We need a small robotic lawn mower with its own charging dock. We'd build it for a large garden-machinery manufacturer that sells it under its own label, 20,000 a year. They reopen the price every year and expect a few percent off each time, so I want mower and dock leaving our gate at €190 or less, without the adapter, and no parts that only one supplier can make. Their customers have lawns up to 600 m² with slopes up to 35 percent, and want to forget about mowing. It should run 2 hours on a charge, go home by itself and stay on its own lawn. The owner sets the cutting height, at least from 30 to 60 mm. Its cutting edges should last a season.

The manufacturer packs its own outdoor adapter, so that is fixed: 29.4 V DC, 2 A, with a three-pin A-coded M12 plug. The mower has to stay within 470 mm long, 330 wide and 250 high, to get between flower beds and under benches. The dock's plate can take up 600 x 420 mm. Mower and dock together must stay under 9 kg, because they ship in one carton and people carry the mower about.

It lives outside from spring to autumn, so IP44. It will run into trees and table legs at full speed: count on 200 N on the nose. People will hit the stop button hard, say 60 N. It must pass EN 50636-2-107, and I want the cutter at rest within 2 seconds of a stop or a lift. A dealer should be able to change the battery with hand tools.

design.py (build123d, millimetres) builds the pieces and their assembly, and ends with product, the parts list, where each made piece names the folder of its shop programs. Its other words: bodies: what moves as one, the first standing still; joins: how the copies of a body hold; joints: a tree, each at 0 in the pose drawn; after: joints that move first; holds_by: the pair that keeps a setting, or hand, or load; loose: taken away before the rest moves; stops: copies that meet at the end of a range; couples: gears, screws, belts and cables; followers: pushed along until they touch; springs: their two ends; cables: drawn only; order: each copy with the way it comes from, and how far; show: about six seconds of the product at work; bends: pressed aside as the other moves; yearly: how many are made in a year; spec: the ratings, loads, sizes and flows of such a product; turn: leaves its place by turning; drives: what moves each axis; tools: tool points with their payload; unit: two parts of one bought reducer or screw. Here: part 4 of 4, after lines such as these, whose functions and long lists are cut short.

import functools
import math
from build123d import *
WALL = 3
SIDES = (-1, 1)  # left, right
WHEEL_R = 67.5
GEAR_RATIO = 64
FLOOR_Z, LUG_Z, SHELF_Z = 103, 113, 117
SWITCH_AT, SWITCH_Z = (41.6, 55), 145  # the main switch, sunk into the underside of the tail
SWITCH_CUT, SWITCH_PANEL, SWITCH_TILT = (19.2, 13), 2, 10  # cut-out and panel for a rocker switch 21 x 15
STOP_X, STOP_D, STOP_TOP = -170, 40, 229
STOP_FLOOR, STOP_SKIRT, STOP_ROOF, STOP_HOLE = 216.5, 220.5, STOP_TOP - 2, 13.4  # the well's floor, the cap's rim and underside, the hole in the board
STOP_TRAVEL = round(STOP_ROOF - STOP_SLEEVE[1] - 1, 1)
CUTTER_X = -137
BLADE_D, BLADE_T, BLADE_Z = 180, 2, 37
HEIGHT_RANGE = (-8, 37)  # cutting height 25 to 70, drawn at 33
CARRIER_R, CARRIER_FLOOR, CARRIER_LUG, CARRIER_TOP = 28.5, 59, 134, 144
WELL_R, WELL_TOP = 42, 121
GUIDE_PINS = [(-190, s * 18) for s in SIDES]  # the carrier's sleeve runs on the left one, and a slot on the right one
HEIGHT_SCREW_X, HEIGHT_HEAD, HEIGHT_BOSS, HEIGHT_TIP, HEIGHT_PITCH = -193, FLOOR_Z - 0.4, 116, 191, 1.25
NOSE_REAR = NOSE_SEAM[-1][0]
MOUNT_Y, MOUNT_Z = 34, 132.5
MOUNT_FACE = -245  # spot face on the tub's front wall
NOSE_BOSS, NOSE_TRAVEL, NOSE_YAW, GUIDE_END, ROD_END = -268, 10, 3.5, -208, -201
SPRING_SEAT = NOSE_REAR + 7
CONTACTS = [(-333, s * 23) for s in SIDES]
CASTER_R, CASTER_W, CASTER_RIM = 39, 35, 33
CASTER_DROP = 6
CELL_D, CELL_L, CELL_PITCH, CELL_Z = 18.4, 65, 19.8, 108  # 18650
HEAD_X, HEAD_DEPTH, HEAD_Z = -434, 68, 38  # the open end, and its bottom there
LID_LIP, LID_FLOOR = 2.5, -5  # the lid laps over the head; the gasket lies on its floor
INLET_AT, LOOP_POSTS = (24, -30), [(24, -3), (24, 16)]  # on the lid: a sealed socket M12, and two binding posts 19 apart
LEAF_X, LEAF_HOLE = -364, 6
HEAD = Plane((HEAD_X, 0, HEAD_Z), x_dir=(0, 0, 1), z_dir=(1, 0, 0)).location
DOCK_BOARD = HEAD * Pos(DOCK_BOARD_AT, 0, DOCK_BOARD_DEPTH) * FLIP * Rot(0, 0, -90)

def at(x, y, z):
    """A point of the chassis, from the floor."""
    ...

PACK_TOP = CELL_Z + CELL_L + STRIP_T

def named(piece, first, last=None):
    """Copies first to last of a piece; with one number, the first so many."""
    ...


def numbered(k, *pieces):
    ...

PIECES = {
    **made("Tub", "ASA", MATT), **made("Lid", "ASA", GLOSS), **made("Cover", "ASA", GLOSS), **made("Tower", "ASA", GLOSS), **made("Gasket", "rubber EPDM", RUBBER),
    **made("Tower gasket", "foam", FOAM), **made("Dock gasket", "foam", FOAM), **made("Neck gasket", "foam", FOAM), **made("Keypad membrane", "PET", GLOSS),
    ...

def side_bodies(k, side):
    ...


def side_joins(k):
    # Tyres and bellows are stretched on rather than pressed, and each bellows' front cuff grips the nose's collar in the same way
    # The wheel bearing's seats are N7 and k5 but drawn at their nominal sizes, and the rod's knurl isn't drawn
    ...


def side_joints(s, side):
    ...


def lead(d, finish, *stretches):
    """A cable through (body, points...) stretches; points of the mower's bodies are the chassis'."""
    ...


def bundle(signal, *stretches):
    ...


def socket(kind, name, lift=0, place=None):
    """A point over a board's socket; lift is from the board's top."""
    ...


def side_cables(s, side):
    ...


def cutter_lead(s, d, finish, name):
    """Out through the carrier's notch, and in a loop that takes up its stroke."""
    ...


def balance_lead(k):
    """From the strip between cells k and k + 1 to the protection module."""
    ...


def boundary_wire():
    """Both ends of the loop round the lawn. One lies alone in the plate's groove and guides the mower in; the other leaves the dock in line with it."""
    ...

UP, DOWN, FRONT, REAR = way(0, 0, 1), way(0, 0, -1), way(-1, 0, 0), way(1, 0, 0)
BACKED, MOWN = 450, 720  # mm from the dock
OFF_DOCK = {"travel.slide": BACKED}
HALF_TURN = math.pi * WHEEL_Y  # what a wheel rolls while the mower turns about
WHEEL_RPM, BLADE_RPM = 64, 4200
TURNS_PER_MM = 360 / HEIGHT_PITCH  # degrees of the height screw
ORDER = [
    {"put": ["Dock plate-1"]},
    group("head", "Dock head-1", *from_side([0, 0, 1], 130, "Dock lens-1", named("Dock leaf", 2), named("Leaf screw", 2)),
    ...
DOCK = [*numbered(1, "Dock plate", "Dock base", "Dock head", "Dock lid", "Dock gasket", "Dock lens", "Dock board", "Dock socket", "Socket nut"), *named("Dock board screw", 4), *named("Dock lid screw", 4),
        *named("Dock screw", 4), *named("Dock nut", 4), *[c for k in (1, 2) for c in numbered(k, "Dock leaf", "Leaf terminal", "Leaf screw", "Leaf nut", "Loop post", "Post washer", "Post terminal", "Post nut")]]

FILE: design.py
MOVING = {
    **side_bodies(1, "left"), **side_bodies(2, "right"),
    "carrier": [*numbered(1, "Carrier", "Height nut", "Cutter motor", "Cutter stator", "Cutter seal", "Shroud"), *named("Carrier bush", 2),
                *[c for piece in ("Cutter washer", "Cutter screw", "Shroud screw") for c in named(piece, 4)]],
    "blade": [*numbered(1, "Cutter rotor", "Blade hub", "Blade key", "Hub washer", "Hub screw", "Blade"), *named("Blade screw", 4)],
    "height screw": [*numbered(1, "Height screw", "Height clip"), *named("Jam nut", 2)],
    "nose": [*numbered(1, "Nose shell", "Nose lid", "Nose pad", "Nose buffer"), *named("Nose screw", 3), *named("Lead plug", 4), *named("Stem bush", 4), *named("Hall board", 3, 4), *named("Sensor screw", 5, 12),
             *[c for k in (1, 2) for c in numbered(k, "Nose rod", "Rod clip", "Bump magnet", "Charging contact", "Contact terminal", "Contact washer", "Contact screw", "Coil board")]],
    "stop button": numbered(1, "Stop button", "Stop magnet", "Stop washer", "Stop screw"),
    "rocker": ["Switch rocker-1"],
}


def rolled(left, right, casters):
    """The four wheels' angles after so many mm rearward."""
    runs = {"left wheel": left / WHEEL_R, "right wheel": right / WHEEL_R, "left caster wheel": casters / CASTER_R, "right caster wheel": casters / CASTER_R}
    return {wheel: round(math.degrees(angle)) for wheel, angle in runs.items()}


def all_put(steps):
    return [copy for step in steps for copy in (all_put(step["steps"]) if "group" in step else step["put"]) if copy[0] != "@"]


product = {
    "name": "Robotic lawn mower with charging dock",
    "yearly": 20000,
    "pieces": PIECES,
    "bodies": {"dock": DOCK, "chassis": [c for c in all_put(ORDER) if not any(c in body for body in (DOCK, *MOVING.values()))], **MOVING},
    "joins": [
        *side_joins(1), *side_joins(2),
        # The brass inserts and the height nut are knurled and set with heat; the boot's lip is clamped by its ring, and its cuff between carrier and shroud
        *[[c, "Lid-1", "press"] for c in named("Lid insert", 10)], *[[c, "Axle housing-1", "press"] for c in named("Neck insert", 4)],
        *[[c, "Tub-1", "press"] for c in named("Board insert", 8)], ["Main switch-1", "Tub-1", "snap"], ["Stop bush-1", "Tower-1", "press"], ["Nose buffer-1", "Nose shell-1", "press"],
        ["Height nut-1", "Carrier-1", "press"], ["Cutter seal-1", "Carrier-1", "press"], ["Height clip-1", "Height screw-1", "snap"],
        *[[c, "Tower-1", "glue"] for c in ("Keypad membrane-1", *named("Light pipe", 4))], ["Nose pad-1", "Nose shell-1", "glue"], ["Dock lens-1", "Dock head-1", "glue"],
        *[[f"Cell strip-{n}", f"Cell-{m}", "weld"] for n in range(1, 7) for m in (n, n + 1)], ["Cell strip-7", "Cell-1", "weld"], ["Cell strip-8", "Cell-7", "weld"],  # spot welds
        ["Battery pad-1", "Tub-1", "glue"], ["Battery pad-2", "Battery protection-1", "glue"],  # self-adhesive
        *[["Pack insulator-1", c, "glue"] for c in ("Battery protection-1", "Cell strip-1", "Cell strip-3", "Cell strip-5")],  # adhesive on both sides
    ],
    "joints": [
        {"name": "travel", "type": "turn-slide", "on": "dock", "moves": "chassis", "at": at(0, 0, WHEEL_R), "axis": [1, 0, 0], "about": [0, 0, 1],
         "range": {"slide": [0, MOWN], "turn": [-180, 180]}, "after": OFF_DOCK, "loose": True},
        *side_joints(-1, "left"), *side_joints(1, "right"),
        {"name": "height", "type": "slide", "on": "chassis", "moves": "carrier", "at": at(*GUIDE_PINS[0], CARRIER_LUG), "axis": UP, "range": list(HEIGHT_RANGE)},
        {"name": "height screw", "type": "hinge", "on": "chassis", "moves": "height screw", "at": at(HEIGHT_SCREW_X, 0, FLOOR_Z), "axis": DOWN, "range": [h * TURNS_PER_MM for h in HEIGHT_RANGE],
         "holds_by": ["Height seal-1", "Height screw-1"]},  # the thread locks itself, and the seal's drag keeps it from creeping
        {"name": "blade", "type": "hinge", "on": "carrier", "moves": "blade", "at": at(CUTTER_X, 0, BLADE_Z), "axis": UP},
        # A hit on a corner swings the nose about the guides' lands, so that the two bump sensors tell left from right.
        {"name": "bumper", "type": "turn-slide", "on": "chassis", "moves": "nose", "at": at(NOSE_BOSS + NOSE_TRAVEL / 2 + WALL / 2, 0, MOUNT_Z), "axis": REAR, "about": UP,
         "range": {"slide": [0, NOSE_TRAVEL], "turn": [-NOSE_YAW, NOSE_YAW]}, "after": {**OFF_DOCK, "bumper.slide": NOSE_TRAVEL / 2}},
        {"name": "main switch", "type": "hinge", "on": "chassis", "moves": "rocker", "at": at(*SWITCH_AT, SWITCH_Z - 1), "axis": REAR, "range": [0, 2 * SWITCH_TILT],
         "holds_by": ["Main switch-1", "Switch rocker-1"]},
        {"name": "stop", "type": "slide", "on": "chassis", "moves": "stop button", "at": at(STOP_X, 0, STOP_TOP), "axis": DOWN, "range": [0, STOP_TRAVEL]},
    ],
    "stops": [
        # The height's stops both sit on its screw, so that a hand on the key can't force the housing.
        {"joint": "height", "at": HEIGHT_RANGE[0], "between": ["Carrier-1", "Height clip-1"]}, {"joint": "height", "at": HEIGHT_RANGE[1], "between": ["Height nut-1", "Jam nut-1"]},
        {"joint": "bumper.slide", "at": 0, "between": ["Rod clip-1", "Tub-1"]}, {"joint": "bumper.slide", "at": NOSE_TRAVEL, "between": ["Nose shell-1", "Nose guide-1"]},
        *[{"joint": "bumper.turn", "at": s * NOSE_YAW, "between": [f"Nose rod-{k}", "Tub-1"]} for k, s in enumerate(SIDES, 1)],
        {"joint": "stop", "at": 0, "between": ["Stop magnet-1", "Tower-1"]}, {"joint": "stop", "at": STOP_TRAVEL, "between": ["Stop button-1", "Stop bush-1"]},
        *[{"joint": f"{side} caster.slide", "at": z, "between": pair} for k, side in ((1, "left"), (2, "right"))
          for z, pair in ((0, [f"Thrust washer-{k}", f"Stem bush-{2 * k}"]), (-CASTER_DROP, [f"Stem nut-{k}", f"Stem bush-{2 * k - 1}"]))],
    ],
    "couples": [
        {"follows": "height", "drive": "height screw", "ratio": 1 / TURNS_PER_MM, "between": ["Height nut-1", "Height screw-1"]},
        *[{"follows": f"{side} rotor", "drive": f"{side} wheel", "ratio": GEAR_RATIO, "between": numbered(k, "Wheel rotor", "Wheel shaft"), "unit": True} for k, side in ((1, "left"), (2, "right"))],
    ],
    # A caster is pushed up by whatever it stands on, the lawn as well as the dock
    "followers": [{"joint": f"{side} caster.slide", "between": [f"Caster tyre-{k}", "Dock plate-1"], "toward": -1} for k, side in ((1, "left"), (2, "right"))],
    "springs": [
        *[{"copy": f"Nose spring-{k}", "from": ["nose", at(SPRING_SEAT, s * MOUNT_Y, MOUNT_Z)], "to": ["chassis", at(MOUNT_FACE - WALL, s * MOUNT_Y, MOUNT_Z)]} for k, s in enumerate(SIDES, 1)],
        *[{"copy": f"Bellows-{k}", "from": ["nose", at(NOSE_REAR, s * MOUNT_Y, MOUNT_Z)], "to": ["chassis", at(MOUNT_FACE, s * MOUNT_Y, MOUNT_Z)]} for k, s in enumerate(SIDES, 1)],
        {"copy": "Cutter boot-1", "from": ["carrier", at(CUTTER_X, 0, CARRIER_FLOOR)], "to": ["chassis", at(CUTTER_X, 0, WELL_TOP)]},
        {"copy": "Stop spring-1", "from": ["chassis", at(STOP_X, 0, STOP_FLOOR)], "to": ["stop button", at(STOP_X, 0, STOP_ROOF)]},
    ],
    "bends": [*[numbered(k, "Dock leaf", "Charging contact") for k in (1, 2)], ["Nose buffer-1", "Tub-1"]],
    "drives": [
        *[{"joint": f"{side} wheel", "by": numbered(k, "Gearbox", "Wheel shaft"), "rated": 2, "peak": 4, "speed": 6 * WHEEL_RPM} for k, side in ((1, "left"), (2, "right"))],
        {"joint": "blade", "by": ["Cutter motor-1", "Cutter rotor-1"], "rated": 0.15, "peak": 0.22, "speed": 6 * BLADE_RPM},
    ],
    # The blade runs either way round. A key drives its hub, which the end screw draws against the shaft's shoulder, and four screws drive the blade.
    "tools": [{"on": "Blade-1", "at": at(CUTTER_X, 0, BLADE_Z), "payload_kg": 0}],
    # Rails. Battery: 7 cells, 25.9 V, 2.5 Ah, 8 A at peak, through its protection module and the main switch to the driver board's fuse. Switched off, the mower draws nothing; switched on, it asks for its PIN.
    # Motor rail: the battery behind a transistor on the driver board. 5 V, 0.5 A from that board's converter, for the motors' Hall sensors and the link; 3.3 V, 0.15 A on each of the two boards.
    # Charge: 29.4 V, 1.5 A, from the dock's socket through a transistor on the dock board, which leaves the empty dock dead but for test pulses; then the leaves, the nose's contacts, a diode,
    # and a transistor on the driver board, which is shut only while the pack is between 0 and 45 C and not full.
    # Wheel motors: a self-commutating bridge each on the driver board, limited to 2 A, by the black leads through the axle's neck; their Hall sensors by the grey leads beside them. Shorted phases brake them.
    # Cutting motor: the third bridge, limited to 4 A, and its Hall sensors, by the two loops over the battery. Its brake is a rectifier and a resistor on that board: 7 A, and under 2 s to rest.
    # Bump, drop and boundary sensors: analogue inputs of the logic board, by the leads along the tub's waist; those of the nose pass through the bellows. The battery's thermistor has a lead of its own.
    # Stop button: its magnet leaves the Hall switch on the keypad board, the stop line in the keypad's lead rises, and a latch on the logic board drops the link's enable line at once, without either
    # controller. That opens the motor rail and puts on all three brakes. Only the start key sets the latch again.
    # Boundary wire: pulses of 0.6 A from the dock board's bridge, by two leads to the binding posts.
    # The motors' leads have three cores, those of their Hall sensors five, and the dock's supply two; each is drawn as one, with no plug
    "cables": [
        *side_cables(-1, "left"), *side_cables(1, "right"),
        cutter_lead(1, 4, "black rubber", "cutter"), cutter_lead(-1, 2.6, "grey plastic", "cutter hall"),
        *[balance_lead(k) for k in range(1, 7)],
        lead(2.4, "red plastic", ("chassis", (-54, 26, 177), (-47, 29, 177), (-42, 52, 177), (-30, 63.5, 175), (14, 63.5, 174), (32, 61, 174), *[(*SWITCH_AT, SWITCH_Z + z) for z in (26, 19)])),
        lead(2.4, "red plastic", ("chassis", *[(SWITCH_AT[0], SWITCH_AT[1] - 7, SWITCH_Z + z) for z in (19, 25)], (33, 52, 173), (19, 63, 170.5), (-14, 64.5, 170.5), (-24, 70, 170),
                                  socket("driver", "battery", 12), socket("driver", "battery"))),
        lead(2.4, "black plastic", ("chassis", (-54, 21, 177), (-47, 24, 175), (-42, 47, 173), (-33, 74, 171), socket("driver", "battery", 12), socket("driver", "battery"))),
        lead(2, "red plastic", ("chassis", (-80, 38.5, PACK_TOP), (-86, 39, 175), (-89, 33, 177), (-86, 26, 177))),
        lead(2, "black plastic", ("chassis", (-80, -38.5, CELL_Z), (-86, -40, 114), (-88, -39, 150), (-89, -34, 174), (-86, -26, 177))),
        *bundle("white", ("chassis", (-54, 0, 177), (-44, 0, 181), socket("logic", "thermistor", 10), socket("logic", "thermistor")))[1:],
        *bundle("grey", ("chassis", socket("driver", "link"), socket("driver", "link", 8), (6, 0, 162.5), (19, 0, 167), (18, 0, 176), socket("logic", "link", 9), socket("logic", "link"))),
        *bundle("grey", ("chassis", socket("keypad", "lead"), socket("keypad", "lead", 5.5), (-112, 0, 215), (-108, 0, 204), (-107, 0, 192), (-92, -2, 187), (-62, -14, 187), (-30, -40, 187), (0, -30, 187), (2, 14, 187),
                                   socket("logic", "keypad", 11), socket("logic", "keypad"))),
        lead(3, "black plastic", ("dock", (HEAD_X + 11, -INLET_AT[1], HEAD_Z + INLET_AT[0]), (-412, 28, 66), *[socket("dock", "supply", z, DOCK_BOARD) for z in (12, 0)])),
        *[lead(1.8, finish, ("dock", *[socket("dock", "contacts", z, DOCK_BOARD) for z in (0, 10)], (-393, 0.3 * y, 80), (-386, 0.8 * y, 64), (-376, y, 60), (LEAF_X + LEAF_HOLE - 10, y, 60.2)))
          for finish, (_, y) in zip(("black plastic", "red plastic"), CONTACTS)],
        *[lead(1.8, "black plastic", ("dock", *[socket("dock", "loop", z, DOCK_BOARD) for z in (0, 12)], (-420, -y, 94), *[tuple((HEAD * Pos(h + rise, y, LID_FLOOR + 2.7)).position) for rise in (20, 12)]))
          for h, y in LOOP_POSTS],
        *boundary_wire(),
    ],
    "order": ORDER,
    "show": [
        {"move": {**OFF_DOCK, **rolled(BACKED, BACKED, BACKED)}, "seconds": 1.3},
        {"move": {"left caster.turn": 109, "right caster.turn": 71, "height screw": 20 * TURNS_PER_MM}, "seconds": 0.6},
        {"move": {"travel.turn": 180, **rolled(BACKED + HALF_TURN, BACKED - HALF_TURN, BACKED - 3 * HALF_TURN), "blade": 720}, "seconds": 1.6},
        {"move": {"travel.slide": MOWN, **rolled(*[2 * BACKED - MOWN + k * HALF_TURN for k in (1, -1, -3)]), "left caster.turn": 0, "right caster.turn": 0, "blade": 2880}, "seconds": 1.4},
        {"move": {"bumper.slide": NOSE_TRAVEL / 2, "bumper.turn": NOSE_YAW, "blade": 3240}, "seconds": 0.3},
        {"move": {"bumper.slide": NOSE_TRAVEL, "bumper.turn": 0, "blade": 3600}, "seconds": 0.3},
        {"move": {"bumper.slide": 0, "stop": STOP_TRAVEL, "blade": 3780}, "seconds": 0.4},
        {"move": {"stop": 0}, "seconds": 0.3},
    ],
    "spec": {"grams": 8100, "volts": 25.9, "run_hours": 2, "ip": 44,
             "work": [{"drive": "height screw", "by": "hand", "out": "height", "travel": HEIGHT_RANGE[1] - HEIGHT_RANGE[0], "newtons": 40}],
             "loads": [{"on": "Nose pad-1", "newtons": 200, "way": REAR}, {"on": "Stop button-1", "newtons": 60, "way": DOWN}, {"joint": "left wheel", "newton_metres": 4}]},
}
